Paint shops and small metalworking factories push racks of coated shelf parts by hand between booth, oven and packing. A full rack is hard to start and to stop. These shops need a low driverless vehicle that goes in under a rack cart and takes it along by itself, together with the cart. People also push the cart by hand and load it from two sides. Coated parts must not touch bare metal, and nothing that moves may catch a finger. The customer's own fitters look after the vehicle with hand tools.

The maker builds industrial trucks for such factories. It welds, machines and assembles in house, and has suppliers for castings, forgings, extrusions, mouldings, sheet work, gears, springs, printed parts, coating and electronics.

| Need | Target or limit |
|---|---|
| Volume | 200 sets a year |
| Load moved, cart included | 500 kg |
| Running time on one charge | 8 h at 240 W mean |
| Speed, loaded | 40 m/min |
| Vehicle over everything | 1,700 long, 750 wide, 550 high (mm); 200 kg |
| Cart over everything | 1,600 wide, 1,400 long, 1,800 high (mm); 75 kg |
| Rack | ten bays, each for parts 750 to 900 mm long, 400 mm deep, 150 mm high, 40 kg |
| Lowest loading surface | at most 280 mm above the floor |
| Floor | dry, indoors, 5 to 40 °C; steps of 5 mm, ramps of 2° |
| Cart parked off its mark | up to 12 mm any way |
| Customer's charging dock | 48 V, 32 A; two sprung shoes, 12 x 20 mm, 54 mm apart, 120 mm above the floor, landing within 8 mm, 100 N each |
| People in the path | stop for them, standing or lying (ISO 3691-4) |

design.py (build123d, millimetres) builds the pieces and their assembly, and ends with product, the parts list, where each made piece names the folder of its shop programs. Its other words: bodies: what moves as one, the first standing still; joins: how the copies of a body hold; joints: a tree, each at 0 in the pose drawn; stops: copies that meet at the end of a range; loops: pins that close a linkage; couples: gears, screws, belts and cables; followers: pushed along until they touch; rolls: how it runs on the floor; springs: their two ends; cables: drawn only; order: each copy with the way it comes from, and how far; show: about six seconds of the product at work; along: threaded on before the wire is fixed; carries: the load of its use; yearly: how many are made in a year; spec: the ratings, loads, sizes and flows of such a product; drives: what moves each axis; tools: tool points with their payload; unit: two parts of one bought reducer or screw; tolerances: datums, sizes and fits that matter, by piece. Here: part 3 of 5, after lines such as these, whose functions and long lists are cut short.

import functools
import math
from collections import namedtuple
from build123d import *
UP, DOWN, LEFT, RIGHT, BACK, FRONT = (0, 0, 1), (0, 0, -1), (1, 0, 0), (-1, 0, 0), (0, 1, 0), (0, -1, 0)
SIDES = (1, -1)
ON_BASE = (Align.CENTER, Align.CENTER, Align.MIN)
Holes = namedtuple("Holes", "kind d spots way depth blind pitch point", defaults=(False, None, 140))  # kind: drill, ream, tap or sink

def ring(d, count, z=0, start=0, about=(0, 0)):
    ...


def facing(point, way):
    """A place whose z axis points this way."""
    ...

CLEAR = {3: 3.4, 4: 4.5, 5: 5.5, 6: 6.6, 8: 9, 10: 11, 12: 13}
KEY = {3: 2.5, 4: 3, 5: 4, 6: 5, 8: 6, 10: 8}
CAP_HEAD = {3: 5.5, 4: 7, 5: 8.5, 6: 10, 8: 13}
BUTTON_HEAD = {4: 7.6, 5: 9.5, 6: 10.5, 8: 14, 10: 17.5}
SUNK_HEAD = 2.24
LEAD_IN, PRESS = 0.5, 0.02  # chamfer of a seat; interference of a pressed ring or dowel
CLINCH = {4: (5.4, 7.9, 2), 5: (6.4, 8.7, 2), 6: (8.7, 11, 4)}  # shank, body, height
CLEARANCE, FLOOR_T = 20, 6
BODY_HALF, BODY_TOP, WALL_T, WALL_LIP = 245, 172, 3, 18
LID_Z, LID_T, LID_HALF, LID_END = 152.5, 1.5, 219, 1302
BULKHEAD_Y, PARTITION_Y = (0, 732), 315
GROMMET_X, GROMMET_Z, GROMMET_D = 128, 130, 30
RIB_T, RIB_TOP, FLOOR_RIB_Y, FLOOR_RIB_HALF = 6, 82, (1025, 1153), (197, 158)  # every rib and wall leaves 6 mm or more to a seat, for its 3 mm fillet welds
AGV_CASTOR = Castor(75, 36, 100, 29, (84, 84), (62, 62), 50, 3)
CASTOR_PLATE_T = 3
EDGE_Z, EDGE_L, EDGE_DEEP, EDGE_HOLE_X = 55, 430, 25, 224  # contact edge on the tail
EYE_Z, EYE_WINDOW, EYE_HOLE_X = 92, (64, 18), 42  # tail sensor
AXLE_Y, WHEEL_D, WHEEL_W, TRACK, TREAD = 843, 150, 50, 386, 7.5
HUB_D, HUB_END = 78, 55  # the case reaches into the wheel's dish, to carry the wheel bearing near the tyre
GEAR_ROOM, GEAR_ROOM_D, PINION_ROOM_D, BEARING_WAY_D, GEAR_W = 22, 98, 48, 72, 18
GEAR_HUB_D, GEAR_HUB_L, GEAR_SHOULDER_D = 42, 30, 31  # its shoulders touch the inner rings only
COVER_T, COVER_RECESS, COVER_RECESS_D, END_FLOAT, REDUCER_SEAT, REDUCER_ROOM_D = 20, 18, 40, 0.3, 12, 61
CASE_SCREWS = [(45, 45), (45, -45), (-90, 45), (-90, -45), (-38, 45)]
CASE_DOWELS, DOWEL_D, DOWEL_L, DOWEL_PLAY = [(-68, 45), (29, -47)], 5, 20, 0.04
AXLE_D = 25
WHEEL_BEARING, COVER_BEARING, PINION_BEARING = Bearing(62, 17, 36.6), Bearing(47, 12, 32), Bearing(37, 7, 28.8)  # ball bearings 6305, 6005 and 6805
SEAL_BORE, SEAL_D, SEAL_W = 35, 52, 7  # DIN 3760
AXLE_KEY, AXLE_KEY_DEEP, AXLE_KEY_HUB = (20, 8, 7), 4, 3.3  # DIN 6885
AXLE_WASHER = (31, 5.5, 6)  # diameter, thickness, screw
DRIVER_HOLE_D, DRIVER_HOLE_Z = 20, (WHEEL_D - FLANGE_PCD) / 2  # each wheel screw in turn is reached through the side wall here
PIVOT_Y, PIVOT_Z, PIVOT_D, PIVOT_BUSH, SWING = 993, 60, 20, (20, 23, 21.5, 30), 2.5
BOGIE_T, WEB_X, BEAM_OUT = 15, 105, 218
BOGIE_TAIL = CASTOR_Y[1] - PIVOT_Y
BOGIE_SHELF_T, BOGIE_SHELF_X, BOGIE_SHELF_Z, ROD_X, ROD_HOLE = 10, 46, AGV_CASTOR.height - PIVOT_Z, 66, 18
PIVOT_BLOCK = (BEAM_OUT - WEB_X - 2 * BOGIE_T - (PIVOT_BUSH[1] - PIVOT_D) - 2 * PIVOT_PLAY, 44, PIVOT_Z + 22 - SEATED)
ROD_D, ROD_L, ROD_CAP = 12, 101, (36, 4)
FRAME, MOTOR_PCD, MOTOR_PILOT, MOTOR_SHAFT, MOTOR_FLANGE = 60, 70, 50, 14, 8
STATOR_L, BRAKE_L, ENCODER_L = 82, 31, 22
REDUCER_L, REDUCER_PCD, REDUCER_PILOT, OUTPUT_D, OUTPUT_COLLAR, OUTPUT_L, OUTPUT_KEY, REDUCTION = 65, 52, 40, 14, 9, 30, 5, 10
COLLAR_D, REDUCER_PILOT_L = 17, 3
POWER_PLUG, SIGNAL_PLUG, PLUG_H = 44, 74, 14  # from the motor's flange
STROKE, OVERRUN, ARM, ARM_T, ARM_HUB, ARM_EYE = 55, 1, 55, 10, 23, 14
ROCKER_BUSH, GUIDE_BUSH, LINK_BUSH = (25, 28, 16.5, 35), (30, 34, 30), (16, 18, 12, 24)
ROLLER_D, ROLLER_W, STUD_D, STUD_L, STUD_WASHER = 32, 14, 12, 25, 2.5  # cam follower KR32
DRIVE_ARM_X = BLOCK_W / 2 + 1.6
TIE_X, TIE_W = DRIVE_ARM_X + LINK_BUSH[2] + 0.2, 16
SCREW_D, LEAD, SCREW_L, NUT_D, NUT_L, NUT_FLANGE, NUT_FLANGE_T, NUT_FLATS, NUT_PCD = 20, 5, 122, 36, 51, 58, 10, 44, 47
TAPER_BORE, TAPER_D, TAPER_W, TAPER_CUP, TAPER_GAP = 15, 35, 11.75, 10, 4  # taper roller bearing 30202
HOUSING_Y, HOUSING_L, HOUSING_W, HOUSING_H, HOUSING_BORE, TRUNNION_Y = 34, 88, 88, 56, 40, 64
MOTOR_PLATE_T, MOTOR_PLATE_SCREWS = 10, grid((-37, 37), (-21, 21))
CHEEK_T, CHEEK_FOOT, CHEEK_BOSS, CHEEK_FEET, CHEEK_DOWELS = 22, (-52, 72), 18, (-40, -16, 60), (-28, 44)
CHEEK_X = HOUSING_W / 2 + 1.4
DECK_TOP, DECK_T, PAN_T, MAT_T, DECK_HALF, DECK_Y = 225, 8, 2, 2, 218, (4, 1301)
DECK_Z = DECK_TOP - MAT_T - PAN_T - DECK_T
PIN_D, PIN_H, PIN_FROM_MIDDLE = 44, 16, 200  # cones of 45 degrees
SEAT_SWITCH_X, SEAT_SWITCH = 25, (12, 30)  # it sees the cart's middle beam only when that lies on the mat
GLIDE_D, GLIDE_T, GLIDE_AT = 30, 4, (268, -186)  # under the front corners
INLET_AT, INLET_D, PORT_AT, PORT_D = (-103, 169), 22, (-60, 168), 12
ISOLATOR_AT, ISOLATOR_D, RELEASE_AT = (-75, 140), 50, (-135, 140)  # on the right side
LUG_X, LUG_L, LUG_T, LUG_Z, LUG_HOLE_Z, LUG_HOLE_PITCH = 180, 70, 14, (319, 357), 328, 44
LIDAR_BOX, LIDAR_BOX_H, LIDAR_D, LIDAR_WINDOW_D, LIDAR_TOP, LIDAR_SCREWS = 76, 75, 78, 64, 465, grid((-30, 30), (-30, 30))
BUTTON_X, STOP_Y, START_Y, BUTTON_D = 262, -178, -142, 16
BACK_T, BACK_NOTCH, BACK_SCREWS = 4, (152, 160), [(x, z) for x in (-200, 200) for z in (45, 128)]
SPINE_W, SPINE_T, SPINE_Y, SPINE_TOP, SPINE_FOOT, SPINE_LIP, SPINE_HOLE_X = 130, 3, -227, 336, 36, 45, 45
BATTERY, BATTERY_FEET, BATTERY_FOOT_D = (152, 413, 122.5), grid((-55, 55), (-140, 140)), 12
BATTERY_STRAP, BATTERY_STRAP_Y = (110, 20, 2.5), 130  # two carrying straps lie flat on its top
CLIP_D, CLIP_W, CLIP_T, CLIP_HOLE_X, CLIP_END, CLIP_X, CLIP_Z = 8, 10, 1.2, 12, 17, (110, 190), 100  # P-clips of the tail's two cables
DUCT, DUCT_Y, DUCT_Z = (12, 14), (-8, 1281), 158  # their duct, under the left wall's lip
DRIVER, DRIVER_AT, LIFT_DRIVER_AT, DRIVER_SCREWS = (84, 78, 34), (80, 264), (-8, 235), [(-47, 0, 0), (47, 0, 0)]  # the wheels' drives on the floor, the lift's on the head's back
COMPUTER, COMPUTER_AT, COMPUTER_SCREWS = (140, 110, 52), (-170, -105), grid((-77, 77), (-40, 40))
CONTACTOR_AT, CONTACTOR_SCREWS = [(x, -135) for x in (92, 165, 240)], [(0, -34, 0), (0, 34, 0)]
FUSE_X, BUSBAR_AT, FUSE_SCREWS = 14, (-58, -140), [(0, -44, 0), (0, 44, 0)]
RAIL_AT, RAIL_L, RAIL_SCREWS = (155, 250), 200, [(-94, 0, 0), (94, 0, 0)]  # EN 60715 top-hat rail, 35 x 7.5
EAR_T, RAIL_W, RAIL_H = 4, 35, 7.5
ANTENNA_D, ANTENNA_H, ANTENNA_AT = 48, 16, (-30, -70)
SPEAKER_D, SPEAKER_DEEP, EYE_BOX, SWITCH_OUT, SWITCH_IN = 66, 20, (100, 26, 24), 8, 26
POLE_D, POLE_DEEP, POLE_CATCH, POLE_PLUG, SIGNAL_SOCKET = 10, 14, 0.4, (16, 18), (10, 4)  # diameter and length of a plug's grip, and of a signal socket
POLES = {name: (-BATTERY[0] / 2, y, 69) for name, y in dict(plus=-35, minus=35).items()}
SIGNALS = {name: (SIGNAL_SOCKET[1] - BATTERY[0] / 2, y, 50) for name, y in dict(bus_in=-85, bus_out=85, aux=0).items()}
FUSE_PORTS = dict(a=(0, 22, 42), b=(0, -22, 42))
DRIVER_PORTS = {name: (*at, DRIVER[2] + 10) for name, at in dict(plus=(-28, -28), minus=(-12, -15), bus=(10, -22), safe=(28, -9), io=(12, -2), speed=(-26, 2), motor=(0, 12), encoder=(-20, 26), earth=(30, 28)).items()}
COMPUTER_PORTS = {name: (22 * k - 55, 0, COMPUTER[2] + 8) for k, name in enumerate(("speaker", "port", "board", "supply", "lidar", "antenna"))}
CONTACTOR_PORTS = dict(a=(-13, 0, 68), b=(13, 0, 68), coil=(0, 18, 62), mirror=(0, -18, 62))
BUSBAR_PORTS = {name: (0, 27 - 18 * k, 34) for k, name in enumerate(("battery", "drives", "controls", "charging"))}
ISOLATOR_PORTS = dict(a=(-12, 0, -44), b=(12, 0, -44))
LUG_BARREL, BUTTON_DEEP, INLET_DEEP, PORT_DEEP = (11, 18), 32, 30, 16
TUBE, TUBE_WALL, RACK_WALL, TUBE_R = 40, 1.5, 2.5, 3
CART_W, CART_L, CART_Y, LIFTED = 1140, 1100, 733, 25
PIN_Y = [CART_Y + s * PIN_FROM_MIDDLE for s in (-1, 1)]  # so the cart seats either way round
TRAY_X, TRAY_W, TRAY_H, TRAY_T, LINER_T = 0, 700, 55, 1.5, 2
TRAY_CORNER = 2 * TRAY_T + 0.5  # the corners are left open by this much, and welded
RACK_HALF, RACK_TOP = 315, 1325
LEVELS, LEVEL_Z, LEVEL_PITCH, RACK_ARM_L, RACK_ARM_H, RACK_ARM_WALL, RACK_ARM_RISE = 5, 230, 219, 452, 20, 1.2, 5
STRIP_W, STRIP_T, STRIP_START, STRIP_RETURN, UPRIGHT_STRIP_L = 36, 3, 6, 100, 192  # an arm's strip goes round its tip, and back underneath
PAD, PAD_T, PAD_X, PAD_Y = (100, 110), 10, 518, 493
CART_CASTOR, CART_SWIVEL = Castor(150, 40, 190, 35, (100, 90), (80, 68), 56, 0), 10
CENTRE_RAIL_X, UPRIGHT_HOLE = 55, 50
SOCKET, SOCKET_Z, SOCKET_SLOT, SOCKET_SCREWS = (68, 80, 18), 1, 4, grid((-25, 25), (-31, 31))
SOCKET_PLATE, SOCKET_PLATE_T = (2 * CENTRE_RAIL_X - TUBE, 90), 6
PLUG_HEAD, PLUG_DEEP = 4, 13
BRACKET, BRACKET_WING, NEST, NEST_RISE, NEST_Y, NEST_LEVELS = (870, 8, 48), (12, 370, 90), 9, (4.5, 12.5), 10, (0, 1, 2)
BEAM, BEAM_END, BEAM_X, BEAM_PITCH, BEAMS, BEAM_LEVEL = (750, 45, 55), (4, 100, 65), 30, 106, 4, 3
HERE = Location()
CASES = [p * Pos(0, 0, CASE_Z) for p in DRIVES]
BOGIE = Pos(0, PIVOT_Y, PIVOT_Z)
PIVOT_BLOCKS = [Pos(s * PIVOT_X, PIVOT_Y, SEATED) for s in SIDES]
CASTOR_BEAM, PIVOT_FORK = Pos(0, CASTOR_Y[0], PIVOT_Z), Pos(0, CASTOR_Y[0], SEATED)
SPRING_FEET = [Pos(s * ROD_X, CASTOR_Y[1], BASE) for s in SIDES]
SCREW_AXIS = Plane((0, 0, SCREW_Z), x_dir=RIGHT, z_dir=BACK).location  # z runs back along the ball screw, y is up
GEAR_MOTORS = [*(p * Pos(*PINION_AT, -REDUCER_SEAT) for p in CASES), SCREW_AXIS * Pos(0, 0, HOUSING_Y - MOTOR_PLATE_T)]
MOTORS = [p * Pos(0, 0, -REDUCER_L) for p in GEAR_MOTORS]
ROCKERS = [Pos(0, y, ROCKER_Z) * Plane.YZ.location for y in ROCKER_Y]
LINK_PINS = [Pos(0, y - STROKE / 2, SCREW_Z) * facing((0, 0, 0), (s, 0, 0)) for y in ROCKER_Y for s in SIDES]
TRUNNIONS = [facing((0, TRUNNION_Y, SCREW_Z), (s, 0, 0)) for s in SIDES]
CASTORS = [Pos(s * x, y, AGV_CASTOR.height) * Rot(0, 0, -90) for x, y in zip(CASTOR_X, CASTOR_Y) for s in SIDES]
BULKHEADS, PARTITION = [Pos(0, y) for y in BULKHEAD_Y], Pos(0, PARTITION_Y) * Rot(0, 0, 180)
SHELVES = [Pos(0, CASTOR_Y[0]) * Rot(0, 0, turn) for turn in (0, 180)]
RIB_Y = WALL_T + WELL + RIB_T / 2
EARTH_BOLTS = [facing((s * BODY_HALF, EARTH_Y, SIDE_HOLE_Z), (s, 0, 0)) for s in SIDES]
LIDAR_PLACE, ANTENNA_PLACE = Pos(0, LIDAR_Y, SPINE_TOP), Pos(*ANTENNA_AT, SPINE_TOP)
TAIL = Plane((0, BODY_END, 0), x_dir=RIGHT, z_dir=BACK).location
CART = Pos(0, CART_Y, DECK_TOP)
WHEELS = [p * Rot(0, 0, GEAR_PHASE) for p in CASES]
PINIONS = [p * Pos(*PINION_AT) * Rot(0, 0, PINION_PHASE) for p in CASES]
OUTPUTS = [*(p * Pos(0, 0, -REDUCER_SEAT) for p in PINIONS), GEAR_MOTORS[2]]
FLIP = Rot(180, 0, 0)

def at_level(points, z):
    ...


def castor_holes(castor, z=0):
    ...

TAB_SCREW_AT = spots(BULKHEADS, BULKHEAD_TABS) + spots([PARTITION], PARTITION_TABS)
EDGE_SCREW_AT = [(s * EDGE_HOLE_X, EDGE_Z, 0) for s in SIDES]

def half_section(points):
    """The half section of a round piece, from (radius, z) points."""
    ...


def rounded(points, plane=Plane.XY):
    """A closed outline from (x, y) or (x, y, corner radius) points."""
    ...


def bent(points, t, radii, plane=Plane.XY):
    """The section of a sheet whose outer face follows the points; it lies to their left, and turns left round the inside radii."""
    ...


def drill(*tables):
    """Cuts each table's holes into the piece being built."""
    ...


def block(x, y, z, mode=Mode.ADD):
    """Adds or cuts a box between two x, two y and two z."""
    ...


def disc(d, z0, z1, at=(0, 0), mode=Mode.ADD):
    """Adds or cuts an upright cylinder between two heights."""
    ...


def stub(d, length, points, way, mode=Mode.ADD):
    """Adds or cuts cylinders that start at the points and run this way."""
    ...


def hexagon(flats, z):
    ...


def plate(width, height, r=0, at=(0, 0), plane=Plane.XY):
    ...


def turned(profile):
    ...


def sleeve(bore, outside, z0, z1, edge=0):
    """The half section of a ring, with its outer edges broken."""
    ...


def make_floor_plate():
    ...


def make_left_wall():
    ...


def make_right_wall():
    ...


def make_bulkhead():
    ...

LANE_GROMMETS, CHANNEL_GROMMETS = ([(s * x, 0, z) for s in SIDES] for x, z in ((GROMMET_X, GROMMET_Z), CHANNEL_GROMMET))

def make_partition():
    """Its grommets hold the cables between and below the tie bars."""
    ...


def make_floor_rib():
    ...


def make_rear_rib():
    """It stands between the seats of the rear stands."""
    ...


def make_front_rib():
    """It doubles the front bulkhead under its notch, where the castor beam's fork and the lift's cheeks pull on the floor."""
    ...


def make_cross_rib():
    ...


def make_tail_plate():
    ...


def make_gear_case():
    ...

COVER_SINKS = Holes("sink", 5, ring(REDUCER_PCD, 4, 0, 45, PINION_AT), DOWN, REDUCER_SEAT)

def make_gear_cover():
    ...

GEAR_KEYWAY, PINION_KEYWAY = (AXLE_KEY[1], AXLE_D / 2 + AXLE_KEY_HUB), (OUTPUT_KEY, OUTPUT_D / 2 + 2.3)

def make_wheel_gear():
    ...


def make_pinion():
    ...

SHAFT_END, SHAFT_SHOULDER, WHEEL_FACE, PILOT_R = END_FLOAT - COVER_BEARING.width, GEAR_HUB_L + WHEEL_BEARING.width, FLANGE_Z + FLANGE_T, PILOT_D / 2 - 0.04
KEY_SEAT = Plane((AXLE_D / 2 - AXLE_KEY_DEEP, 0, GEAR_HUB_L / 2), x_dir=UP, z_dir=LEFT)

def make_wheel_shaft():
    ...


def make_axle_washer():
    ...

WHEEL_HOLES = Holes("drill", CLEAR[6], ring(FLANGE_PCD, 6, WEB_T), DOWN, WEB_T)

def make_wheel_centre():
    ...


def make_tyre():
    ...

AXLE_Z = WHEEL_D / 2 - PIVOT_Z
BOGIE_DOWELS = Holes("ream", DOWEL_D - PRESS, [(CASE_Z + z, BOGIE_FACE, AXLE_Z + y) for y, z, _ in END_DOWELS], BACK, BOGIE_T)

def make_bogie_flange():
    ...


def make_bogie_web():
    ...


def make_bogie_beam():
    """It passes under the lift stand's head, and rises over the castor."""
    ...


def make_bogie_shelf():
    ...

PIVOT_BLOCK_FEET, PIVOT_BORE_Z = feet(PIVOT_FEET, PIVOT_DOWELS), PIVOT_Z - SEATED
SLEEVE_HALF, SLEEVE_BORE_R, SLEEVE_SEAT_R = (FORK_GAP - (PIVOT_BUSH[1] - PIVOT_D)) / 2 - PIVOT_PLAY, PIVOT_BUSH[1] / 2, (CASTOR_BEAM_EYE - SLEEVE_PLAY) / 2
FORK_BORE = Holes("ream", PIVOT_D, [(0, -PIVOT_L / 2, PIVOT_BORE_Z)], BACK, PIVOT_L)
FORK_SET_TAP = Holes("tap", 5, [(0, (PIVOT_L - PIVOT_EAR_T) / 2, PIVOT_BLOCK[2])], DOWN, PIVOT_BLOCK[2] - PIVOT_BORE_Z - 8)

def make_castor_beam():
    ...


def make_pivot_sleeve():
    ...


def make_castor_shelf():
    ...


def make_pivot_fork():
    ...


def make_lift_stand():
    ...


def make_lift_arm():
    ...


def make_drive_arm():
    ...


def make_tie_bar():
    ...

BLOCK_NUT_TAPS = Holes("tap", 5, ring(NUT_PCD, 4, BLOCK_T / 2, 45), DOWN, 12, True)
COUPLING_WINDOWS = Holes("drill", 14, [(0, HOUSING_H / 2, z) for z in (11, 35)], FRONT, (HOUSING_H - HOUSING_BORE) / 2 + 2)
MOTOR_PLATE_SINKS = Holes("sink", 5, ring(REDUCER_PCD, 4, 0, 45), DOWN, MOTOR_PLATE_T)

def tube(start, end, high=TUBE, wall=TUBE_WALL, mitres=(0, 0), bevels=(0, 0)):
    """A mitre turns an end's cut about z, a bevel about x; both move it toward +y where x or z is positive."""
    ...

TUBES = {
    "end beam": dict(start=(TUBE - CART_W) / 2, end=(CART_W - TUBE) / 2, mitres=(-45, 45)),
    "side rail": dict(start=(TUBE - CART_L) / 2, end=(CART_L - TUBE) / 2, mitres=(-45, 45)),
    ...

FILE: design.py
def make_middle_beam():
    return tube(**TUBES["middle beam"])


def make_inner_rail():
    return tube(**TUBES["inner rail"])


def make_upright():
    return tube(**TUBES["upright"])


def make_top_bar():
    return tube(**TUBES["top bar"])


def make_rack_arm():
    return tube(**TUBES["rack arm"])


def make_handle_leg():
    return tube(**TUBES["handle leg"])


def make_handle_bar():
    return tube(**TUBES["handle bar"])


def make_tray():
    with BuildPart() as tray:
        for half, along, plane in ((TRAY_W / 2, CART_L / 2, Plane.XZ), (CART_L / 2, TRAY_W / 2, Plane.YZ)):
            extrude(bent([(-half, TRAY_H), (-half, 0), (half, 0), (half, TRAY_H)], TRAY_T, [TRAY_T] * 2, plane), along - TRAY_CORNER, both=True)
        for s in SIDES:  # the uprights stand on the middle beam
            extrude(plate(UPRIGHT_HOLE, UPRIGHT_HOLE, 5, (s * RACK_HALF, 0)), TRAY_T, mode=Mode.SUBTRACT)
    return tray.part


PAD_TAPS = Holes("tap", 8, [(y, x, 0) for x, y, _ in castor_holes(CART_CASTOR)], UP, PAD_T)


def make_castor_pad():
    with BuildPart() as pad:
        extrude(plate(*PAD, 6), PAD_T)
        drill(PAD_TAPS)
    return pad.part


SOCKET_TAPS = Holes("tap", 5, SOCKET_SCREWS, UP, SOCKET_PLATE_T)
SOCKET_SINKS = Holes("sink", 5, SOCKET_SCREWS, UP, SOCKET[2])
SOCKET_OUTLINE, SOCKET_THROAT = plate(*SOCKET[:2], 5), PIN_D - 2 * PIN_H


def make_socket_plate():
    with BuildPart() as holder:
        extrude(plate(*SOCKET_PLATE), SOCKET_PLATE_T)
        drill(SOCKET_TAPS)
    return holder.part


def pin_socket(slot):
    """A funnel of 45 degrees, drawn out by so much each way along the cart."""
    funnel = [(0, 0), (PIN_D / 2, 0), (SOCKET_THROAT / 2, PIN_H), (SOCKET_THROAT / 2, SOCKET[2]), (0, SOCKET[2])]
    with BuildPart() as socket:
        extrude(SOCKET_OUTLINE, SOCKET[2])
        with Locations(*{(0, -slot), (0, slot)}):
            add(turned(funnel), mode=Mode.SUBTRACT)
        if slot:
            extrude(rounded([*funnel[1:4], *[(-r, z) for r, z in funnel[3:0:-1]]], Plane.XZ), slot, both=True, mode=Mode.SUBTRACT)
        drill(SOCKET_SINKS)
    return socket.part


def make_pin_socket():
    return pin_socket(0)


def make_slotted_socket():
    return pin_socket(SOCKET_SLOT)


def rubber_strip(width, length, t):
    with BuildPart() as strip:
        Box(width, length, t, align=ON_BASE)
    return strip.part


LINER_H, LINER_Z = TRAY_H - 2 * TRAY_T - 1, (TRAY_H + 2 * TRAY_T + 1) / 2
SIDE_LINER_L = CART_L / 2 - TUBE / 2 - 10


def make_tray_mat():
    with BuildPart() as mat:
        extrude(plate(TRAY_W - 9, CART_L - 9, 3), LINER_T)
        for s in SIDES:
            extrude(plate(2 * TUBE, TUBE + 8, 3, (s * (RACK_HALF + TUBE / 2 - 4), 0)), LINER_T, mode=Mode.SUBTRACT)
    return mat.part


def make_side_liner():
    return rubber_strip(LINER_H, SIDE_LINER_L, LINER_T)


def make_end_liner():
    return rubber_strip(LINER_H, TRAY_W - 9, LINER_T)


def make_arm_strip():
    """It lies on the arm's top, goes round the plug in its tip, and ends underneath."""
    tip, under = RACK_ARM_L + PLUG_HEAD + STRIP_T, -RACK_ARM_H - STRIP_T
    with BuildPart() as strip:
        extrude(bent([(tip - STRIP_RETURN, under), (tip, under), (tip, STRIP_T), (STRIP_START, STRIP_T)], STRIP_T, [STRIP_T] * 2, Plane.YZ), STRIP_W / 2, both=True)
    return strip.part


def make_upright_strip():
    return rubber_strip(STRIP_W, UPRIGHT_STRIP_L, STRIP_T)


# Standard parts
def socket_screw(m, length, head, top):
    """A screw from the (radius, z) points of its head, with a hexagon socket."""
    tip = head[0][1] - length if head[0][1] >= 0 else -length
    key = KEY[m] if top == m else KEY[m] * 0.8
    with BuildPart() as screw:
        revolve(half_section([(0, tip), (m / 2 - 0.12 * m, tip), (m / 2, tip + 0.12 * m), *head, (0, top)]), Axis.Z)
        extrude(hexagon(key, top), 0.35 * m, DOWN, mode=Mode.SUBTRACT)
    return screw.part


@functools.cache
def make_cap_screw(m, length):
    r = CAP_HEAD[m] / 2
    return socket_screw(m, length, [(m / 2, 0), (r, 0), (r, 0.9 * m), (r - 0.1 * m, m)], m)


@functools.cache
def make_button_screw(m, length):
    r, high = BUTTON_HEAD[m] / 2, 0.55 * m
    return socket_screw(m, length, [(m / 2, 0), (r, 0), (r, 0.2 * high), (0.8 * r, 0.7 * high), (0.55 * r, high)], high)


@functools.cache
def make_sunk_screw(m, length):
    r = SUNK_HEAD * m / 2
    return socket_screw(m, length, [(m / 2, m / 2 - r), (r, 0)], 0)


@functools.cache
def make_pan_screw(d, length, head):
    with BuildPart() as screw:
        revolve(half_section([(0, -length), (d / 2 - 0.4, -length), (d / 2, 0.4 - length), (d / 2, 0), (head / 2, 0), (head / 2, 1.4), (head / 3, 2.4), (0, 2.4)]), Axis.Z)
        block((-1.5, 1.5), (-0.4, 0.4), (1, 2.4), Mode.SUBTRACT)
        block((-0.4, 0.4), (-1.5, 1.5), (1, 2.4), Mode.SUBTRACT)
    return screw.part


def make_set_screw():
    with BuildPart() as screw:
        revolve(half_section([(0, -10), (1.7, -10), (2.5, -9.2), (2.5, 0), (0, 0)]), Axis.Z)
        extrude(hexagon(2.5, 0), 3, DOWN, mode=Mode.SUBTRACT)
    return screw.part


def make_hole_plug():
    r = DRIVER_HOLE_D / 2
    with BuildPart() as plug:
        revolve(half_section([(0, 0), (r - 1.2, 0), (r - 1.2, -8.7), (r - 0.5, -8.7), (r + 0.4, -3.8), (r, -WALL_T), (r, 0), (r + 2, 0), (r + 2, 1.2), (0, 1.5)]), Axis.Z)
        with Locations((0, 0, -4.8)):
            with PolarLocations(r, 6):
                Box(r, 2, 8, mode=Mode.SUBTRACT)  # slots between its fingers
    return plug.part


def make_corner_glide():
    with BuildPart() as glide:
        disc(GLIDE_D, 0, -GLIDE_T)
        fillet(glide.edges().group_by(Axis.Z)[0], GLIDE_T / 2)
    return glide.part


def make_nut(m, flats, high, collar=0):
    with BuildPart() as nut:
        extrude(hexagon(flats, 0), high)
        if collar:
            disc(flats - 1.1, high, high + collar)
        disc(m, 0, high + collar, mode=Mode.SUBTRACT)
    return nut.part


def make_ring(bore, outside, z0, z1):
    return turned(sleeve(bore, outside, z0, z1))


def make_dowel():
    return turned(sleeve(0, DOWEL_D, 0, DOWEL_L, LEAD_IN))


def make_clinch_nut(m):
    shank, body, high = CLINCH[m]
    return turned([(m / 2, -0.9), (shank / 2, -0.9), (shank / 2, 0), (body / 2, 0), (body / 2, high), (m / 2, high)])


def make_flanged_bush(bore, outside, length, flange):
    wall = (outside - bore) / 2
    return turned([(bore / 2, wall - length), (outside / 2, wall - length), (outside / 2, 0), (flange / 2, 0), (flange / 2, wall), (bore / 2, wall)])


def raceway(b):
    """The balls are drawn as a band on the outer ring."""
    return b.inner - b.width / 8, b.width / 3, 2 * b.width / 3


def make_inner_ring(b):
    d, low, high = raceway(b)
    with BuildPart() as inner:
        revolve(half_section(sleeve(AXLE_D, b.inner, 0, b.width)), Axis.Z)
        revolve(half_section(sleeve(d - PRESS, b.d, low - PRESS, high + PRESS)), Axis.Z, mode=Mode.SUBTRACT)
    return inner.part


def make_outer_ring(b):
    d, low, high = raceway(b)
    with BuildPart() as outer:
        revolve(half_section(sleeve(b.inner + 0.4, b.d, 0, b.width)), Axis.Z)
        revolve(half_section(sleeve(d, b.d, low, high)), Axis.Z)
    return outer.part


def make_shaft_seal():
    r, big = SEAL_BORE / 2, SEAL_D / 2
    return turned([(r + 1.5, 0), (big, 0), (big, SEAL_W), (big - 1.6, SEAL_W), (big - 1.6, 2), (r + 2.2, 2), (r + 2.2, 6.6), (r + 1.6, 6.6), (r, 5), (r + 1.4, 2)])


def make_key(length, width, height):
    with BuildPart() as key:
        with BuildSketch():
            SlotOverall(length, width)
        extrude(amount=height)
    return key.part


def make_circlip():
    with BuildPart() as clip:
        with BuildSketch():
            with Locations((0, 0.5)):
                Circle(11.6)
            with Locations((0, -10.5)):
                Rectangle(11.6, 5)
            Circle(9.5, mode=Mode.SUBTRACT)
            Rectangle(3.6, 14, align=(Align.CENTER, Align.MAX), mode=Mode.SUBTRACT)
            with Locations((-3.8, -11), (3.8, -11)):
                Circle(1, mode=Mode.SUBTRACT)
        extrude(amount=1.2)
    return clip.part


def make_taper_cup():
    return turned([(13.6, 0), (TAPER_D / 2, 0), (TAPER_D / 2, TAPER_CUP), (15.9, TAPER_CUP)])


def make_taper_cone():
    return turned([(TAPER_BORE / 2, 0.75), (13.75, 0.75), (15.85, TAPER_CUP - 0.1), (12.5, TAPER_CUP - 0.1), (12.5, TAPER_W), (TAPER_BORE / 2, TAPER_W)])


def make_grommet():
    groove, lip = GROMMET_D / 2, GROMMET_D / 2 + 3.5
    return turned([(12, -2.2), (lip, -2.2), (lip, 0), (groove, 0), (groove, WALL_T), (groove + 1, WALL_T), (groove - 1, WALL_T + 2.2), (12, WALL_T + 2.2)])


def make_tube_plug(high, wall, edge=1.5):
    with BuildPart() as plug:
        extrude(plate(TUBE, high, TUBE_R), PLUG_HEAD)
        fillet(plug.edges().group_by(Axis.Z)[-1], edge)
        extrude(plate(TUBE - 2 * wall, high - 2 * wall, TUBE_R - wall), PLUG_DEEP, DOWN)
        extrude(plate(TUBE - 2 * wall - 5, high - 2 * wall - 5, 1), PLUG_DEEP, DOWN, mode=Mode.SUBTRACT)
    return plug.part


# Servo motor and reducer
MOTOR_SCREWS, MOTOR_SHAFT_L = ring(MOTOR_PCD, 4, 0, 45), 30


def motor_length(front, back):
    """A length of the motor's frame, with its corners cut away for the screws."""
    with BuildPart() as length:
        extrude(plate(FRAME, FRAME, 4, plane=Plane.XY.offset(-front)), back - front, DOWN)
        for x, y, _ in MOTOR_SCREWS:
            extrude(plate(20, 20, 5, (x * 1.2, y * 1.2), Plane.XY.offset(-front)), back - front, DOWN, mode=Mode.SUBTRACT)
    return length.part


def fitted_key(z):
    """The 5 x 5 x 16 key that comes in a 14 mm shaft."""
    with BuildSketch(Plane((OUTPUT_D / 2 + 2, 0, z), x_dir=UP, z_dir=RIGHT)) as key:
        SlotOverall(16, OUTPUT_KEY)
    extrude(key.sketch, OUTPUT_KEY - 1)


def keyed_bore(z0, z1):
    disc(OUTPUT_D, z0, z1, mode=Mode.SUBTRACT)
    block((0, PINION_KEYWAY[1]), (-OUTPUT_KEY / 2, OUTPUT_KEY / 2), (z0, z1), Mode.SUBTRACT)


def make_servo_stator():
    with BuildPart() as stator:
        extrude(plate(FRAME, FRAME, 4), MOTOR_FLANGE, DOWN)
        add(motor_length(MOTOR_FLANGE, STATOR_L))
        disc(MOTOR_PILOT - 0.02, 0, 3)
        stub(20, PLUG_H, [(0, FRAME / 2, -POWER_PLUG)], BACK)
        stub(14, PLUG_H, [(0, FRAME / 2, -SIGNAL_PLUG)], BACK)
        disc(38, -16, 8 - STATOR_L, mode=Mode.SUBTRACT)
        disc(MOTOR_SHAFT + 0.1, 3, -STATOR_L, mode=Mode.SUBTRACT)
        stub(CLEAR[5], MOTOR_FLANGE, MOTOR_SCREWS, DOWN, Mode.SUBTRACT)
    return stator.part


def make_servo_rotor():
    r, end = MOTOR_SHAFT / 2, 10 - STATOR_L - BRAKE_L - ENCODER_L
    with BuildPart() as rotor:
        revolve(half_section([(0, end), (r, end), (r, 8.2 - STATOR_L), (18.5, 8.2 - STATOR_L), (18.5, -16.2), (r, -16.2), (r, MOTOR_SHAFT_L - 0.5), (r - 0.5, MOTOR_SHAFT_L), (0, MOTOR_SHAFT_L)]), Axis.Z)
        fitted_key(MOTOR_SHAFT_L - 11)
    return rotor.part


def make_servo_brake():
    with BuildPart() as brake:
        add(motor_length(STATOR_L, STATOR_L + BRAKE_L))
        disc(MOTOR_SHAFT + 0.1, 0, -STATOR_L - BRAKE_L, mode=Mode.SUBTRACT)
    return brake.part


def make_servo_encoder():
    front = STATOR_L + BRAKE_L
    with BuildPart() as encoder:
        add(motor_length(front, front + ENCODER_L))
        disc(36, -front, 4 - front - ENCODER_L, mode=Mode.SUBTRACT)
    return encoder.part


REDUCER_TAPS = Holes("tap", 5, ring(REDUCER_PCD, 4, 0, 45), DOWN, 10, True)
REDUCER_MOTOR_TAPS = Holes("tap", 5, at_level(MOTOR_SCREWS, -REDUCER_L), UP, 10, True)
OUTPUT_TAP = Holes("tap", 5, [(0, 0, OUTPUT_L)], DOWN, 13, True)
CARRIER_Z, SUN_Z = -14, -30


def make_reducer_case():
    with BuildPart() as case:
        disc(FRAME, 0, -REDUCER_L)
        disc(REDUCER_PILOT - 0.02, 0, REDUCER_PILOT_L)
        extrude(plate(FRAME, FRAME, 6, plane=Plane.XY.offset(-REDUCER_L)), 18, UP)
        disc(COLLAR_D + 0.1, REDUCER_PILOT_L, CARRIER_Z, mode=Mode.SUBTRACT)
        disc(42, CARRIER_Z, SUN_Z - 0.5, mode=Mode.SUBTRACT)
        disc(28.1, SUN_Z, -REDUCER_L, mode=Mode.SUBTRACT)
        disc(40.1, SUN_Z - 3.9, SUN_Z - 12.1, mode=Mode.SUBTRACT)  # the input's bearing
        disc(MOTOR_PILOT, -REDUCER_L, 3.5 - REDUCER_L, mode=Mode.SUBTRACT)
        drill(REDUCER_TAPS, REDUCER_MOTOR_TAPS)
    return case.part


def make_reducer_output():
    with BuildPart() as output:
        disc(41, CARRIER_Z - 0.1, SUN_Z)  # planet carrier
        disc(COLLAR_D, CARRIER_Z - 0.1, OUTPUT_COLLAR)
        disc(OUTPUT_D, OUTPUT_COLLAR, OUTPUT_L)
        disc(8.2, SUN_Z, SUN_Z + 12, mode=Mode.SUBTRACT)
        fitted_key((OUTPUT_COLLAR + OUTPUT_L) / 2)
        drill(OUTPUT_TAP)
    return output.part


def make_reducer_input():
    seat_z, mouth = MOTOR_SHAFT_L + 1 - REDUCER_L, 5 - REDUCER_L
    with BuildPart() as sun:
        disc(28, mouth, SUN_Z - 0.2)
        disc(40, SUN_Z - 4, SUN_Z - 12)
        disc(8, SUN_Z - 0.2, SUN_Z + 11)
        keyed_bore(mouth, seat_z)
    return sun.part


# Ball screw, from the shoulder of its journal
SCREW_JOURNAL, SCREW_END, SCREW_END_D, LOCK_NUT_Z = 40, 60, 12, -2 * TAPER_W - TAPER_GAP
LOCK_NUT = (24, 8.6)
COUPLING_Y, COUPLING_L, COUPLING_D = 36, 40, 34
COUPLING_TAPS = Holes("tap", 5, [(0, COUPLING_D / 2, z + HOUSING_Y - COUPLING_Y) for _, _, z in COUPLING_WINDOWS.spots], FRONT, 12)
SCREW_KEY = (10, 4, 4)  # DIN 6885; it goes in through the housing's window, after the bearing nut
SCREW_KEY_SEAT = Plane((0, SCREW_END_D / 2 - 2.5, COUPLING_WINDOWS.spots[1][2] - HOUSING_L), x_dir=UP, z_dir=BACK)


def make_ball_screw():
    with BuildPart() as screw:
        revolve(half_section([(0, -SCREW_END), (SCREW_END_D / 2, -SCREW_END), (SCREW_END_D / 2, -SCREW_JOURNAL), (TAPER_BORE / 2, -SCREW_JOURNAL), (TAPER_BORE / 2, 0), (SCREW_D / 2, 0),
                              (SCREW_D / 2, SCREW_L - 1), (SCREW_D / 2 - 1, SCREW_L), (0, SCREW_L)]), Axis.Z)
        with BuildSketch(SCREW_KEY_SEAT):
            SlotOverall(SCREW_KEY[0], SCREW_KEY[1] - PRESS)
        extrude(amount=SCREW_KEY[2], mode=Mode.SUBTRACT)
    return screw.part


def make_ball_nut():
    with BuildPart() as nut:
        disc(NUT_FLANGE, 0, NUT_FLANGE_T)
        block((-NUT_FLANGE, NUT_FLANGE), (-NUT_FLATS / 2, NUT_FLATS / 2), (0, NUT_FLANGE_T), Mode.INTERSECT)
        disc(NUT_D - 0.02, NUT_FLANGE_T - NUT_L, 0)
        disc(SCREW_D + 0.1, NUT_FLANGE_T - NUT_L, NUT_FLANGE_T, mode=Mode.SUBTRACT)
        stub(CLEAR[5], NUT_FLANGE_T, at_level(BLOCK_NUT_TAPS.spots, 0), UP, Mode.SUBTRACT)
    return nut.part


def make_bearing_nut():
    with BuildPart() as nut:
        revolve(half_section(sleeve(TAPER_BORE, LOCK_NUT[0], 0, LOCK_NUT[1], 1)), Axis.Z)
        with PolarLocations(LOCK_NUT[0] / 2, 4):
            Box(4, 4, 2 * LOCK_NUT[1], mode=Mode.SUBTRACT)
    return nut.part


def make_coupling():
    motor_side, screw_side = HOUSING_Y - MOTOR_PLATE_T + OUTPUT_L + 1 - COUPLING_Y, HOUSING_Y + HOUSING_L - SCREW_END - 1 - COUPLING_Y
    with BuildPart() as coupling:
        disc(COUPLING_D, 0, COUPLING_L)
        keyed_bore(0, motor_side)
        disc(SCREW_END_D, screw_side, COUPLING_L, mode=Mode.SUBTRACT)
        block((-SCREW_KEY[1] / 2, SCREW_KEY[1] / 2), (0, SCREW_END_D / 2 + 1.8), (screw_side, COUPLING_L), Mode.SUBTRACT)
        drill(COUPLING_TAPS)
    return coupling.part


def make_follower_stud():
    with BuildPart() as stud:
        revolve(half_section([(0, -STUD_L), (STUD_D / 2, -STUD_L), (STUD_D / 2, 0), (12.5, 0), (12.5, 1.5), (9, 1.5), (9, ROLLER_W - 0.3), (12.5, ROLLER_W - 0.3), (12.5, ROLLER_W + 1.2), (0, ROLLER_W + 1.2)]), Axis.Z)
        extrude(hexagon(6, ROLLER_W + 1.2), 4, DOWN, mode=Mode.SUBTRACT)
    return stud.part


def make_follower_ring():
    big, top = ROLLER_D / 2, ROLLER_W + 0.6
    return turned([(9.02, 1.6), (12.6, 1.6), (12.6, 0.6), (big, 0.6), (big, top), (12.6, top), (12.6, top - 1), (9.02, top - 1)])


def make_limit_switch():
    with BuildPart() as switch:
        disc(8, -SWITCH_IN, SWITCH_OUT)
        extrude(hexagon(13, 0), 4)
    return switch.part


def make_seat_switch():
    d, long = SEAT_SWITCH
    with BuildPart() as switch:
        disc(d, DECK_T + PAN_T, DECK_T + PAN_T - long)
        extrude(hexagon(17, 0), 4, DOWN)
    return switch.part


# Castors: the plate's top lies on z = 0 and the wheel trails at -x
CROWN_Z, FORK_T, CASTOR_AXLE = -13, 3, 10


def castor_axle(c):
    return -c.trail, 0, c.d / 2 - c.height


def make_castor_plate(c):
    with BuildPart() as top:
        extrude(plate(*c.plate, 7), CASTOR_PLATE_T, DOWN)
        stub(CLEAR[8], CASTOR_PLATE_T, castor_holes(c), DOWN, Mode.SUBTRACT)
        disc(c.race - 4, -CASTOR_PLATE_T, -8)  # upper race
        disc(12, -8, CROWN_Z - FORK_T - 0.1)  # king pin
        disc(20, CROWN_Z - FORK_T - 0.1, CROWN_Z - FORK_T - 3)
    return top.part


def make_castor_fork(c):
    half, race = c.width / 2 + 2 + FORK_T, c.race / 2
    x, _, z = castor_axle(c)
    with BuildPart() as fork:
        extrude(bent([(half, -c.height), (half, CROWN_Z), (-half, CROWN_Z), (-half, -c.height)], FORK_T, [FORK_T] * 2, Plane.YZ), c.d, both=True)
        extrude(rounded([(race, CROWN_Z), (-race, CROWN_Z), (x - 14, z + 6, 12), (x - 12, z - 13, 11), (x + 11, z - 13, 11), (race, CROWN_Z - 18)], Plane.XZ), c.d, both=True, mode=Mode.INTERSECT)
        stub(CASTOR_AXLE, 2 * half, [(x, -half, z)], BACK)
        for s in SIDES:  # the axle's riveted heads
            stub(17, 1.2, [(x, s * half, z)], (0, s, 0))
        disc(c.race, CROWN_Z, -8.05)  # lower race
        disc(12.1, -8, CROWN_Z - FORK_T, mode=Mode.SUBTRACT)
    return fork.part


def make_castor_centre(c):
    rim, half, bore = 0.36 * c.d, c.width / 2, CASTOR_AXLE / 2 + 0.05
    side = [(bore, half + 1.8), (12, half + 1.8), (14, 6), (rim - 7, 6), (rim - 5, half), (rim, half)]
    return turned([*side, *[(r, -z) for r, z in side[::-1]]])


def make_castor_tread(c):
    half, r = c.width / 2, c.width / 6
    with BuildPart() as tread:
        with BuildSketch(Plane.XZ):
            with BuildLine():
                flanks = [(c.d / 2 - c.crown, -half), (0.36 * c.d, -half), (0.36 * c.d, half), (c.d / 2 - c.crown, half)]
                Polyline(*flanks)
                ThreePointArc(flanks[0], (c.d / 2, 0), flanks[-1]) if c.crown else Line(flanks[0], flanks[-1])
            make_face()
            fillet(vertices().group_by(Axis.X)[-1], r)
        revolve(axis=Axis.Z)
    return tread.part


def castor_wheels(places, c):
    return [p * Pos(*castor_axle(c)) * Rot(90, 0, 0) for p in places]


# Electrical units
LIDAR_TAPS = Holes("tap", 5, LIDAR_SCREWS, UP, 9, True)
EYE_TAPS = Holes("tap", 4, [(s * EYE_HOLE_X, 0, 0) for s in SIDES], DOWN, 7, True)


def pole(play):
    """The half section of a plug's nose with its latching bead, or with play that of its socket."""
    r, deep = POLE_D / 2 + play, POLE_DEEP + play
    return [(0, -deep), (r, -deep), (r, 1 - POLE_DEEP), (r + POLE_CATCH + 0.1, 3 - POLE_DEEP), (r, 4 - POLE_DEEP), (r, 0), (0, 0)]


def make_pole_plug():
    with BuildPart() as plug:
        revolve(half_section(pole(0)), Axis.Z)
        disc(POLE_D - 2, -POLE_DEEP, -2, mode=Mode.SUBTRACT)  # its contact lies deep in this sleeve
        with Locations((0, 0, -POLE_DEEP)):
            with PolarLocations(POLE_D / 2, 4):
                Box(POLE_D / 2, 1.5, POLE_DEEP - 2, align=ON_BASE, mode=Mode.SUBTRACT)  # slots between its fingers
        disc(POLE_PLUG[0], 0, POLE_PLUG[1])
    return plug.part


def make_battery():
    with BuildPart() as module:
        extrude(plate(*BATTERY[:2], 6), BATTERY[2])
        with Locations(*[facing(p, RIGHT) for p in POLES.values()]):
            add(turned(pole(0.1)), mode=Mode.SUBTRACT)
        stub(*SIGNAL_SOCKET, SIGNALS.values(), RIGHT, Mode.SUBTRACT)
        for s in SIDES:
            extrude(plate(*BATTERY_STRAP[:2], 3, (0, s * BATTERY_STRAP_Y), Plane.XY.offset(BATTERY[2])), BATTERY_STRAP[2])
        stub(BATTERY_FOOT_D, FLOOR_T, BATTERY_FEET, DOWN)  # its feet drop into the floor plate
    return module.part


def unit(foot, screws, body, ports, d):
    """A box on a foot with screw holes, and its terminals on top."""
    with BuildPart() as box:
        extrude(plate(*foot, 4), EAR_T)
        extrude(plate(*body[:2], 3), body[2])
        for x, y, z in ports.values():
            disc(d, body[2], z, (x, y))
        stub(CLEAR[5], EAR_T, screws, UP, Mode.SUBTRACT)
    return box.part

def make_servo_drive():
    with BuildPart() as drive:
        add(unit((DRIVER[0] + 22, DRIVER[1]), DRIVER_SCREWS, DRIVER, DRIVER_PORTS, 13))
        with Locations(*[(0, s * DRIVER[1] / 2, DRIVER[2] / 2 + 2) for s in SIDES]):
            with GridLocations(8, 0, 9, 1):
                Box(4, 8, DRIVER[2] - EAR_T, mode=Mode.SUBTRACT)  # cooling ribs
    return drive.part


def make_computer():
    with BuildPart() as computer:
        add(unit((COMPUTER[0] + 28, COMPUTER[1]), COMPUTER_SCREWS, COMPUTER, COMPUTER_PORTS, 13))
        with Locations(*[(0, s * 34, COMPUTER[2]) for s in SIDES]):
            with GridLocations(0, 8, 1, 4):
                Box(COMPUTER[0], 4, 12, mode=Mode.SUBTRACT)  # cooling ribs
    return computer.part


def make_contactor():
    return unit((44, 82), CONTACTOR_SCREWS, (50, 52, 56), CONTACTOR_PORTS, 10)


def make_fuse_holder():
    return unit((30, 100), FUSE_SCREWS, (26, 70, 30), FUSE_PORTS, 13)


def make_busbar():
    return unit((30, 100), FUSE_SCREWS, (22, 72, 22), BUSBAR_PORTS, 10)


def make_mounting_rail():
    with BuildPart() as rail:
        block((-RAIL_L / 2, RAIL_L / 2), (-13.5, 13.5), (0, RAIL_H))
        block((-RAIL_L / 2, RAIL_L / 2), (-RAIL_W / 2, RAIL_W / 2), (RAIL_H - 1, RAIL_H))
        block((-RAIL_L / 2, RAIL_L / 2), (-12.5, 12.5), (1, RAIL_H), Mode.SUBTRACT)
        stub(CLEAR[4], 1, RAIL_SCREWS, UP, Mode.SUBTRACT)
    return rail.part


def make_rail_module(size, ports):
    wide, high, deep = size
    with BuildPart() as module:
        block((-wide / 2, wide / 2), (-high / 2, high / 2), (3, deep))
        chamfer(module.edges().filter_by(Axis.X).group_by(Axis.Z)[-1], 6)
        block((-wide, wide), (-RAIL_W / 2, RAIL_W / 2), (RAIL_H - 1, RAIL_H), Mode.SUBTRACT)
        block((-wide, wide), (0.6 - RAIL_W / 2, RAIL_W / 2 - 0.6), (0, RAIL_H), Mode.SUBTRACT)
        for at in ports.values():
            with Locations(facing(at, (0, -at[1], 0))):
                Box(9, 9, 0.5, align=ON_BASE, mode=Mode.SUBTRACT)
    return module.part


LIDAR_NECK, LIDAR_CAP = LIDAR_BOX_H + 2, LIDAR_TOP - SPINE_TOP - 11


def make_lidar_base():
    with BuildPart() as base:
        extrude(plate(LIDAR_BOX, LIDAR_BOX, 8), LIDAR_BOX_H)
        disc(LIDAR_WINDOW_D + 2, LIDAR_BOX_H, LIDAR_NECK)
        disc(16, 0, -12)  # socket
        drill(LIDAR_TAPS)
    return base.part


def make_lidar_window():
    return turned([(0, LIDAR_NECK), (LIDAR_WINDOW_D / 2 - 2, LIDAR_NECK), (LIDAR_WINDOW_D / 2, LIDAR_CAP), (0, LIDAR_CAP)])


def make_lidar_cap():
    top = LIDAR_TOP - SPINE_TOP
    with BuildPart() as cap:
        revolve(rounded([(0, LIDAR_CAP), (LIDAR_D / 2, LIDAR_CAP, 1), (LIDAR_D / 2, top - 3, 3), (LIDAR_D / 4, top), (0, top)], Plane.XZ), Axis.Z)
    return cap.part


def make_button_body():
    return turned([(0, -BUTTON_DEEP), (7, -BUTTON_DEEP), (7, -10), (BUTTON_D / 2, -10), (BUTTON_D / 2, 0), (10, 0), (10, 4), (9, 5), (6.6, 5), (6.6, -5), (0, -5)])


def make_button_head(d, low, high, r):
    with BuildPart() as head:
        revolve(rounded([(0, -1), (6.55, -1), (6.55, low), (d / 2, low, 1), (d / 2, high, r), (0, high)], Plane.XZ), Axis.Z)
    return head.part


def make_selector_knob():
    with BuildPart() as knob:
        add(make_button_head(26, 22, 38, 4))
        extrude(plate(9, 26, 4, plane=Plane.XY.offset(30)), 17)
    return knob.part


def make_release_key():
    with BuildPart() as key:
        disc(13.1, -1, 6)
        extrude(plate(16, 20, 5, (0, 15), Plane.XZ), 1, both=True)
    return key.part


def make_isolator():
    with BuildPart() as isolator:
        disc(ISOLATOR_D + 14, 0, 4)
        disc(ISOLATOR_D, 0, -30)
        stub(8, 14, ISOLATOR_PORTS.values(), UP)
        disc(12.1, 4, -10, mode=Mode.SUBTRACT)
        disc(20.2, -9.9, -16.1, mode=Mode.SUBTRACT)
    return isolator.part


def make_isolator_knob():
    with BuildPart() as knob:
        disc(20, -16, -10)  # its cam
        disc(12, -10, 4.2)
        disc(44, 4.2, 9)
        extrude(plate(10, 44, 4, plane=Plane.XY.offset(9)), 12)
    return knob.part


def make_inlet():
    with BuildPart() as inlet:
        extrude(plate(38, 38, 4), 3)
        disc(INLET_D, 12, -INLET_DEEP)
    return inlet.part


def make_inlet_cap():
    with BuildPart() as cap:
        revolve(rounded([(INLET_D / 2, 3), (16, 3), (16, 17, 3), (0, 17), (0, 12), (INLET_D / 2, 12)], Plane.XZ), Axis.Z)
    return cap.part


def make_service_port():
    return turned([(0, -PORT_DEEP), (PORT_D / 2, -PORT_DEEP), (PORT_D / 2, 0), (8.5, 0), (8.5, 3), (6.5, 3), (6.5, 8), (4, 8), (4, 1), (0, 1)])


def make_speaker():
    r = SPEAKER_D / 2
    return turned([(0, 7), (10, 7), (r - 4, 0), (r, 0), (r, 3), (16, 11), (16, SPEAKER_DEEP), (0, SPEAKER_DEEP)])


def make_antenna():
    r = ANTENNA_D / 2
    return turned([(0, -8), (4, -8), (4, 0), (r, 0), (r - 1, ANTENNA_H - 4), (r - 5, ANTENNA_H), (0, ANTENNA_H)])


def make_tail_sensor():
    with BuildPart() as sensor:
        extrude(plate(*EYE_BOX[:2], 3), EYE_BOX[2], DOWN)
        extrude(plate(EYE_WINDOW[0] - 2, EYE_WINDOW[1] - 2, 3), WALL_T, UP)
        drill(EYE_TAPS)
    return sensor.part


def make_contact_edge():
    with BuildPart() as edge:
        extrude(rounded([(-15, 0), (15, 0), (13, EDGE_DEEP, 11), (-13, EDGE_DEEP, 11)], Plane.YZ), EDGE_L / 2, both=True)
        extrude(plate(2 * EDGE_HOLE_X + 16, 24, 3), 2)
        stub(CLEAR[5], 2, [(s * EDGE_HOLE_X, 0, 0) for s in SIDES], UP, Mode.SUBTRACT)
        disc(9, 0, -8)  # its lead passes the tail plate here
    return edge.part


def make_cable_clip():
    middle = CLIP_D / 2 + CLIP_T
    with BuildPart() as clip:
        with BuildSketch(Plane.XZ):
            Rectangle(CLIP_END, 2 * CLIP_T, align=Align.MIN)
            with Locations((0, middle)):
                Circle(middle)
                Circle(CLIP_D / 2, mode=Mode.SUBTRACT)
        extrude(amount=CLIP_W / 2, both=True)
        disc(CLEAR[4], 0, 2 * CLIP_T, (CLIP_HOLE_X, 0), Mode.SUBTRACT)
    return clip.part


def make_cable_duct():
    with BuildPart() as duct:
        with BuildSketch(Plane.XZ):
            Rectangle(*DUCT)
            offset(amount=-1, mode=Mode.SUBTRACT)
        extrude(amount=DUCT_Y[1] - DUCT_Y[0], dir=BACK)
    return duct.part


def make_cable_lug():
    x, high = LUG_BARREL
    with BuildPart() as lug:
        disc(14, 0, 1)
        block((0, x), (-4, 4), (0, 1))
        disc(8, 0, high, (x, 0))
        disc(6.4, 0, 1, mode=Mode.SUBTRACT)
    return lug.part


# The work on the rack
def make_bracket_nest():
    long, thick, high = BRACKET
    with BuildPart() as nest:
        for k in range(NEST):
            near, far = (k * rise for rise in NEST_RISE)
            extrude(rounded([(0, near), (0, near + high), (-long, far + high), (-long, far)], Plane.XZ.offset(-k * thick)), thick, BACK)
        wide, deep, tall = BRACKET_WING
        extrude(rounded([(0, 0), (deep, 0), (deep, tall), (50, tall), (0, high)], Plane.YZ), wide, RIGHT)
        block((-4, 0), (40, deep - 20), (high, high + 14), Mode.SUBTRACT)
        stub(12, thick, [(-x, 0, high / 2) for x in (70, 420, 800, 848)], BACK, Mode.SUBTRACT)
    return nest.part


def make_shelf_beam():
    long, wide, high = BEAM
    with BuildPart() as beam:
        extrude(bent([(wide / 2, 0), (-wide / 2, 0), (-wide / 2, high), (wide / 2, high)][::-1], 2, [2, 2], Plane.YZ), long, RIGHT)
        block((-BEAM_END[0], 0), (-BEAM_END[1] / 2, BEAM_END[1] / 2), (0, BEAM_END[2]))
        stub(11, BEAM_END[0], [(0, s * 32, BEAM_END[2] / 2) for s in SIDES], RIGHT, Mode.SUBTRACT)
        stub(12, 2, [(x - long, -wide / 2, high / 2) for x in (70, 125)], BACK, Mode.SUBTRACT)
    return beam.part


def on(places, points, way=UP):
    """A place at each point of each place, with z this way."""
    return [p * facing(q, way) for p in places for q in points]


def arms(turn, x):
    return [p * Rot(0, 0, turn) * Pos(0, 0, z) for p in ROCKERS for z in (x, -x - ARM_T)]


LOAD_Z = RACK_ARM_H / 2 + STRIP_T
LINK_BUSHES = [p * Pos(0, 0, x) * FLIP for x in (DRIVE_ARM_X, TIE_X) for p in LINK_PINS]
CHEEK_BUSHES = [p * q for p in TRUNNIONS for q in (Pos(0, 0, CHEEK_X) * FLIP, Pos(0, 0, CHEEK_X + CHEEK_T))]
BOGIE_FLANGES = [BOGIE * Pos(0, 0, AXLE_Z) * Rot(0, turn, 0) * Pos(0, 0, -AXLE_Z) for turn in (0, 180)]
BOGIE_WEBS, BOGIE_BEAMS = ([BOGIE * Pos(s * x, 0) for s in SIDES] for x in (WEB_X + BOGIE_T / 2, BEAM_OUT - BOGIE_T / 2))
BOGIE_SHELVES = [BOGIE * Pos(0, BOGIE_TAIL, BOGIE_SHELF_Z + BOGIE_SHELF_T / 2) * Rot(0, 0, turn) for turn in (0, 180)]
PIVOT_PINS = [*(BOGIE * facing((s * BEAM_OUT, 0, 0), (-s, 0, 0)) for s in SIDES), *on([PIVOT_FORK], FORK_BORE.spots, BACK)]
PIVOT_BUSHES = [*(p * facing((s * PIVOT_BLOCK[0] / 2, 0, PIVOT_BORE_Z), (s, 0, 0)) for p in PIVOT_BLOCKS for s in SIDES), *(CASTOR_BEAM * facing((0, s * SLEEVE_HALF, 0), (0, s, 0)) for s in SIDES)]
FORK_SET_SCREWS = on([CASTOR_BEAM], at_level(FORK_SET_TAP.spots, PIVOT_D / 2 + 10))
ROD_TOPS = [p * Pos(0, 0, ROD_L) for p in SPRING_FEET]
WHEEL_BEARINGS, COVER_BEARINGS = ([p * Pos(0, 0, z) for p in CASES] for z in (GEAR_HUB_L, -COVER_BEARING.width))
PINION_BEARINGS = [p * Pos(0, 0, z) for p in PINIONS for z in (GEAR_ROOM, -PINION_BEARING.width)]
WHEEL_WEBS = [p * Pos(0, 0, WHEEL_FACE) for p in WHEELS]
AXLE_ENDS = [p * Pos(0, 0, -COVER_BEARING.width) * FLIP for p in WHEELS]
LUGS = [Pos(s * LUG_X, -BACK_T) * Rot(0, 0, -90) for s in SIDES]
DECK, PAN = Pos(0, 0, DECK_Z), Pos(0, 0, DECK_Z + DECK_T)
SOCKETS = [CART * Pos(0, y - CART_Y, SOCKET_Z) for y in PIN_Y]
LIDAR_UNDER = LIDAR_PLACE * Pos(0, 0, -SPINE_T)
EYE_PLACE, EDGE_PLACE = TAIL * Pos(0, EYE_Z, -WALL_T), TAIL * Pos(0, EDGE_Z)
SET_SCREW_AT = [(0, r + 10, z - HOUSING_L) for r, (_, _, z) in zip((OUTPUT_D / 2, SCREW_KEY_SEAT.origin.Y + SCREW_KEY[2]), COUPLING_WINDOWS.spots)]
INNER_X = TRAY_W / 2 - TRAY_T

if __name__ == "__main__":
    lift_arm, drive_arm, tie_bar, stator, link_bush = make_lift_arm(), make_drive_arm(), make_tie_bar(), make_servo_stator(), make_flanged_bush(*LINK_BUSH)
    bulkhead, shelf, stand, rack_arm, arm_strip, upright_strip = make_bulkhead(), make_castor_shelf(), make_lift_stand(), make_rack_arm(), make_arm_strip(), make_upright_strip()
    arm_plug, nest, beam, dowel = make_tube_plug(RACK_ARM_H, RACK_ARM_WALL, STRIP_T - 0.1), make_bracket_nest(), make_shelf_beam(), make_dowel()
    assembly = Compound(children=[
        Pos(0, 0, CLEARANCE) * make_floor_plate(),  # Floor plate-1
        Pos(BODY_HALF, 0) * make_left_wall(),  # Left wall-1
        Pos(-BODY_HALF, 0) * make_right_wall(),  # Right wall-1
        *[p * bulkhead for p in BULKHEADS],  # Bulkhead
        PARTITION * make_partition(),  # Partition-1
        Pos(0, RIB_Y) * make_cross_rib(),  # Cross rib-1
        Pos(0, FLOOR_RIB_Y[0]) * make_floor_rib(),  # Floor rib-1
        Pos(0, FLOOR_RIB_Y[1]) * make_rear_rib(),  # Rear rib-1
        Pos(0, BULKHEAD_Y[0] - RIB_T / 2) * make_front_rib(),  # Front rib-1
        TAIL * make_tail_plate(),  # Tail plate-1
        *[facing((x, WALL_T, z), BACK) * make_clinch_nut(6) for x, z in BACK_SCREWS],  # Bulkhead nut
        *[p * make_clinch_nut(5) for p in on([HERE], at_level(TAB_SCREW_AT, LID_Z - WALL_T), DOWN) + on([TAIL], at_level(EDGE_SCREW_AT, -WALL_T), DOWN)],  # Chassis nut
        *[p * make_grommet() for p in on(BULKHEADS[:1], LANE_GROMMETS, BACK) + on([PARTITION], CHANNEL_GROMMETS, BACK)],  # Grommet
        *[facing((s * BODY_HALF, AXLE_Y, DRIVER_HOLE_Z), (s, 0, 0)) * make_hole_plug() for s in SIDES],  # Hole plug
        *[Pos(s * GLIDE_AT[0], GLIDE_AT[1], CLEARANCE) * make_corner_glide() for s in SIDES],  # Corner glide
        *[p * make_button_screw(6, 16) for p in EARTH_BOLTS],  # Earth screw, thread lock
        *[p * Pos(0, 0, -WALL_T) * FLIP * make_nut(6, 10, 5.2) for p in EARTH_BOLTS],  # Earth nut
        PIVOT_FORK * make_pivot_fork(),  # Pivot fork-1
        CASTOR_BEAM * make_castor_beam(),  # Castor beam-1
        CASTOR_BEAM * facing((0, 0, 0), BACK) * make_pivot_sleeve(),  # Pivot sleeve-1
        *[p * shelf for p in SHELVES],  # Castor shelf
        *[p * make_castor_plate(AGV_CASTOR) for p in CASTORS],  # Castor plate
        *[p * make_castor_fork(AGV_CASTOR) for p in CASTORS],  # Castor fork
        *[p * make_castor_centre(AGV_CASTOR) for p in castor_wheels(CASTORS, AGV_CASTOR)],  # Castor wheel
        *[p * make_castor_tread(AGV_CASTOR) for p in castor_wheels(CASTORS, AGV_CASTOR)],  # Castor tread
        *[p * make_cap_screw(8, 12) for p in on(CASTORS, castor_holes(AGV_CASTOR, -CASTOR_PLATE_T), DOWN)],  # Castor bolt, thread lock
        *[p * make_gear_case() for p in CASES],  # Gear case
        *[p * make_gear_cover() for p in CASES],  # Gear cover
        *[p * dowel for p in on(CASES, at_level(CASE_DOWELS, -DOWEL_L / 2))],  # Case dowel
        *[p * make_cap_screw(5, 30) for p in on(CASES, at_level(CASE_SCREWS, -COVER_T), DOWN)],  # Case screw
        *[p * make_outer_ring(WHEEL_BEARING) for p in WHEEL_BEARINGS],  # Wheel bearing outer ring
        *[p * make_inner_ring(WHEEL_BEARING) for p in WHEEL_BEARINGS],  # Wheel bearing inner ring
        *[p * make_outer_ring(COVER_BEARING) for p in COVER_BEARINGS],  # Bearing outer ring
        *[p * make_inner_ring(COVER_BEARING) for p in COVER_BEARINGS],  # Bearing inner ring
        *[p * Pos(0, 0, HUB_END) * FLIP * make_shaft_seal() for p in CASES],  # Shaft seal
        *[p * make_wheel_shaft() for p in WHEELS],  # Wheel shaft
        *[p * KEY_SEAT.location * make_key(*AXLE_KEY) for p in WHEELS],  # Axle key
        *[p * make_wheel_gear() for p in WHEELS],  # Wheel gear
        *[p * make_axle_washer() for p in AXLE_ENDS],  # Axle washer
        *[p * Pos(0, 0, AXLE_WASHER[1]) * make_sunk_screw(6, 16) for p in AXLE_ENDS],  # Axle screw, thread lock
        *[p * make_wheel_centre() for p in WHEEL_WEBS],  # Wheel centre
        *[p * make_tyre() for p in WHEEL_WEBS],  # Tyre
        *[p * make_cap_screw(6, 20) for p in on(WHEEL_WEBS, WHEEL_HOLES.spots)],  # Wheel screw, thread lock
        *[p * make_pinion() for p in PINIONS],  # Pinion
        *[p * make_outer_ring(PINION_BEARING) for p in PINION_BEARINGS],  # Pinion bearing outer ring
        *[p * make_inner_ring(PINION_BEARING) for p in PINION_BEARINGS],  # Pinion bearing inner ring
        *[p * make_reducer_case() for p in GEAR_MOTORS],  # Reducer
        *[p * make_reducer_output() for p in OUTPUTS],  # Reducer output
        *[p * make_reducer_input() for p in GEAR_MOTORS],  # Reducer input
        *[p * make_sunk_screw(5, 20) for p in on(CASES, COVER_SINKS.spots)],  # Reducer screw
        *[p * make_sunk_screw(5, 16) for p in on([SCREW_AXIS * Pos(0, 0, HOUSING_Y)], MOTOR_PLATE_SINKS.spots)],  # Lift reducer screw
        *[p * stator for p in MOTORS],  # Servo motor
        *[p * make_servo_rotor() for p in MOTORS],  # Servo rotor
        *[p * make_servo_brake() for p in MOTORS],  # Servo brake
        *[p * make_servo_encoder() for p in MOTORS],  # Servo encoder
        *[p * make_cap_screw(5, 16) for p in on(MOTORS, at_level(MOTOR_SCREWS, -MOTOR_FLANGE), DOWN)],  # Motor screw
        *[p * make_bogie_flange() for p in BOGIE_FLANGES],  # Bogie flange
        *[p * make_bogie_web() for p in BOGIE_WEBS],  # Bogie web
        *[p * make_bogie_beam() for p in BOGIE_BEAMS],  # Bogie beam
        *[p * make_bogie_shelf() for p in BOGIE_SHELVES],  # Bogie shelf
        *[p * Pos(0, 0, -BOGIE_T + 4) * dowel for p in on(BOGIE_FLANGES, BOGIE_DOWELS.spots, FRONT)],  # Bogie dowel
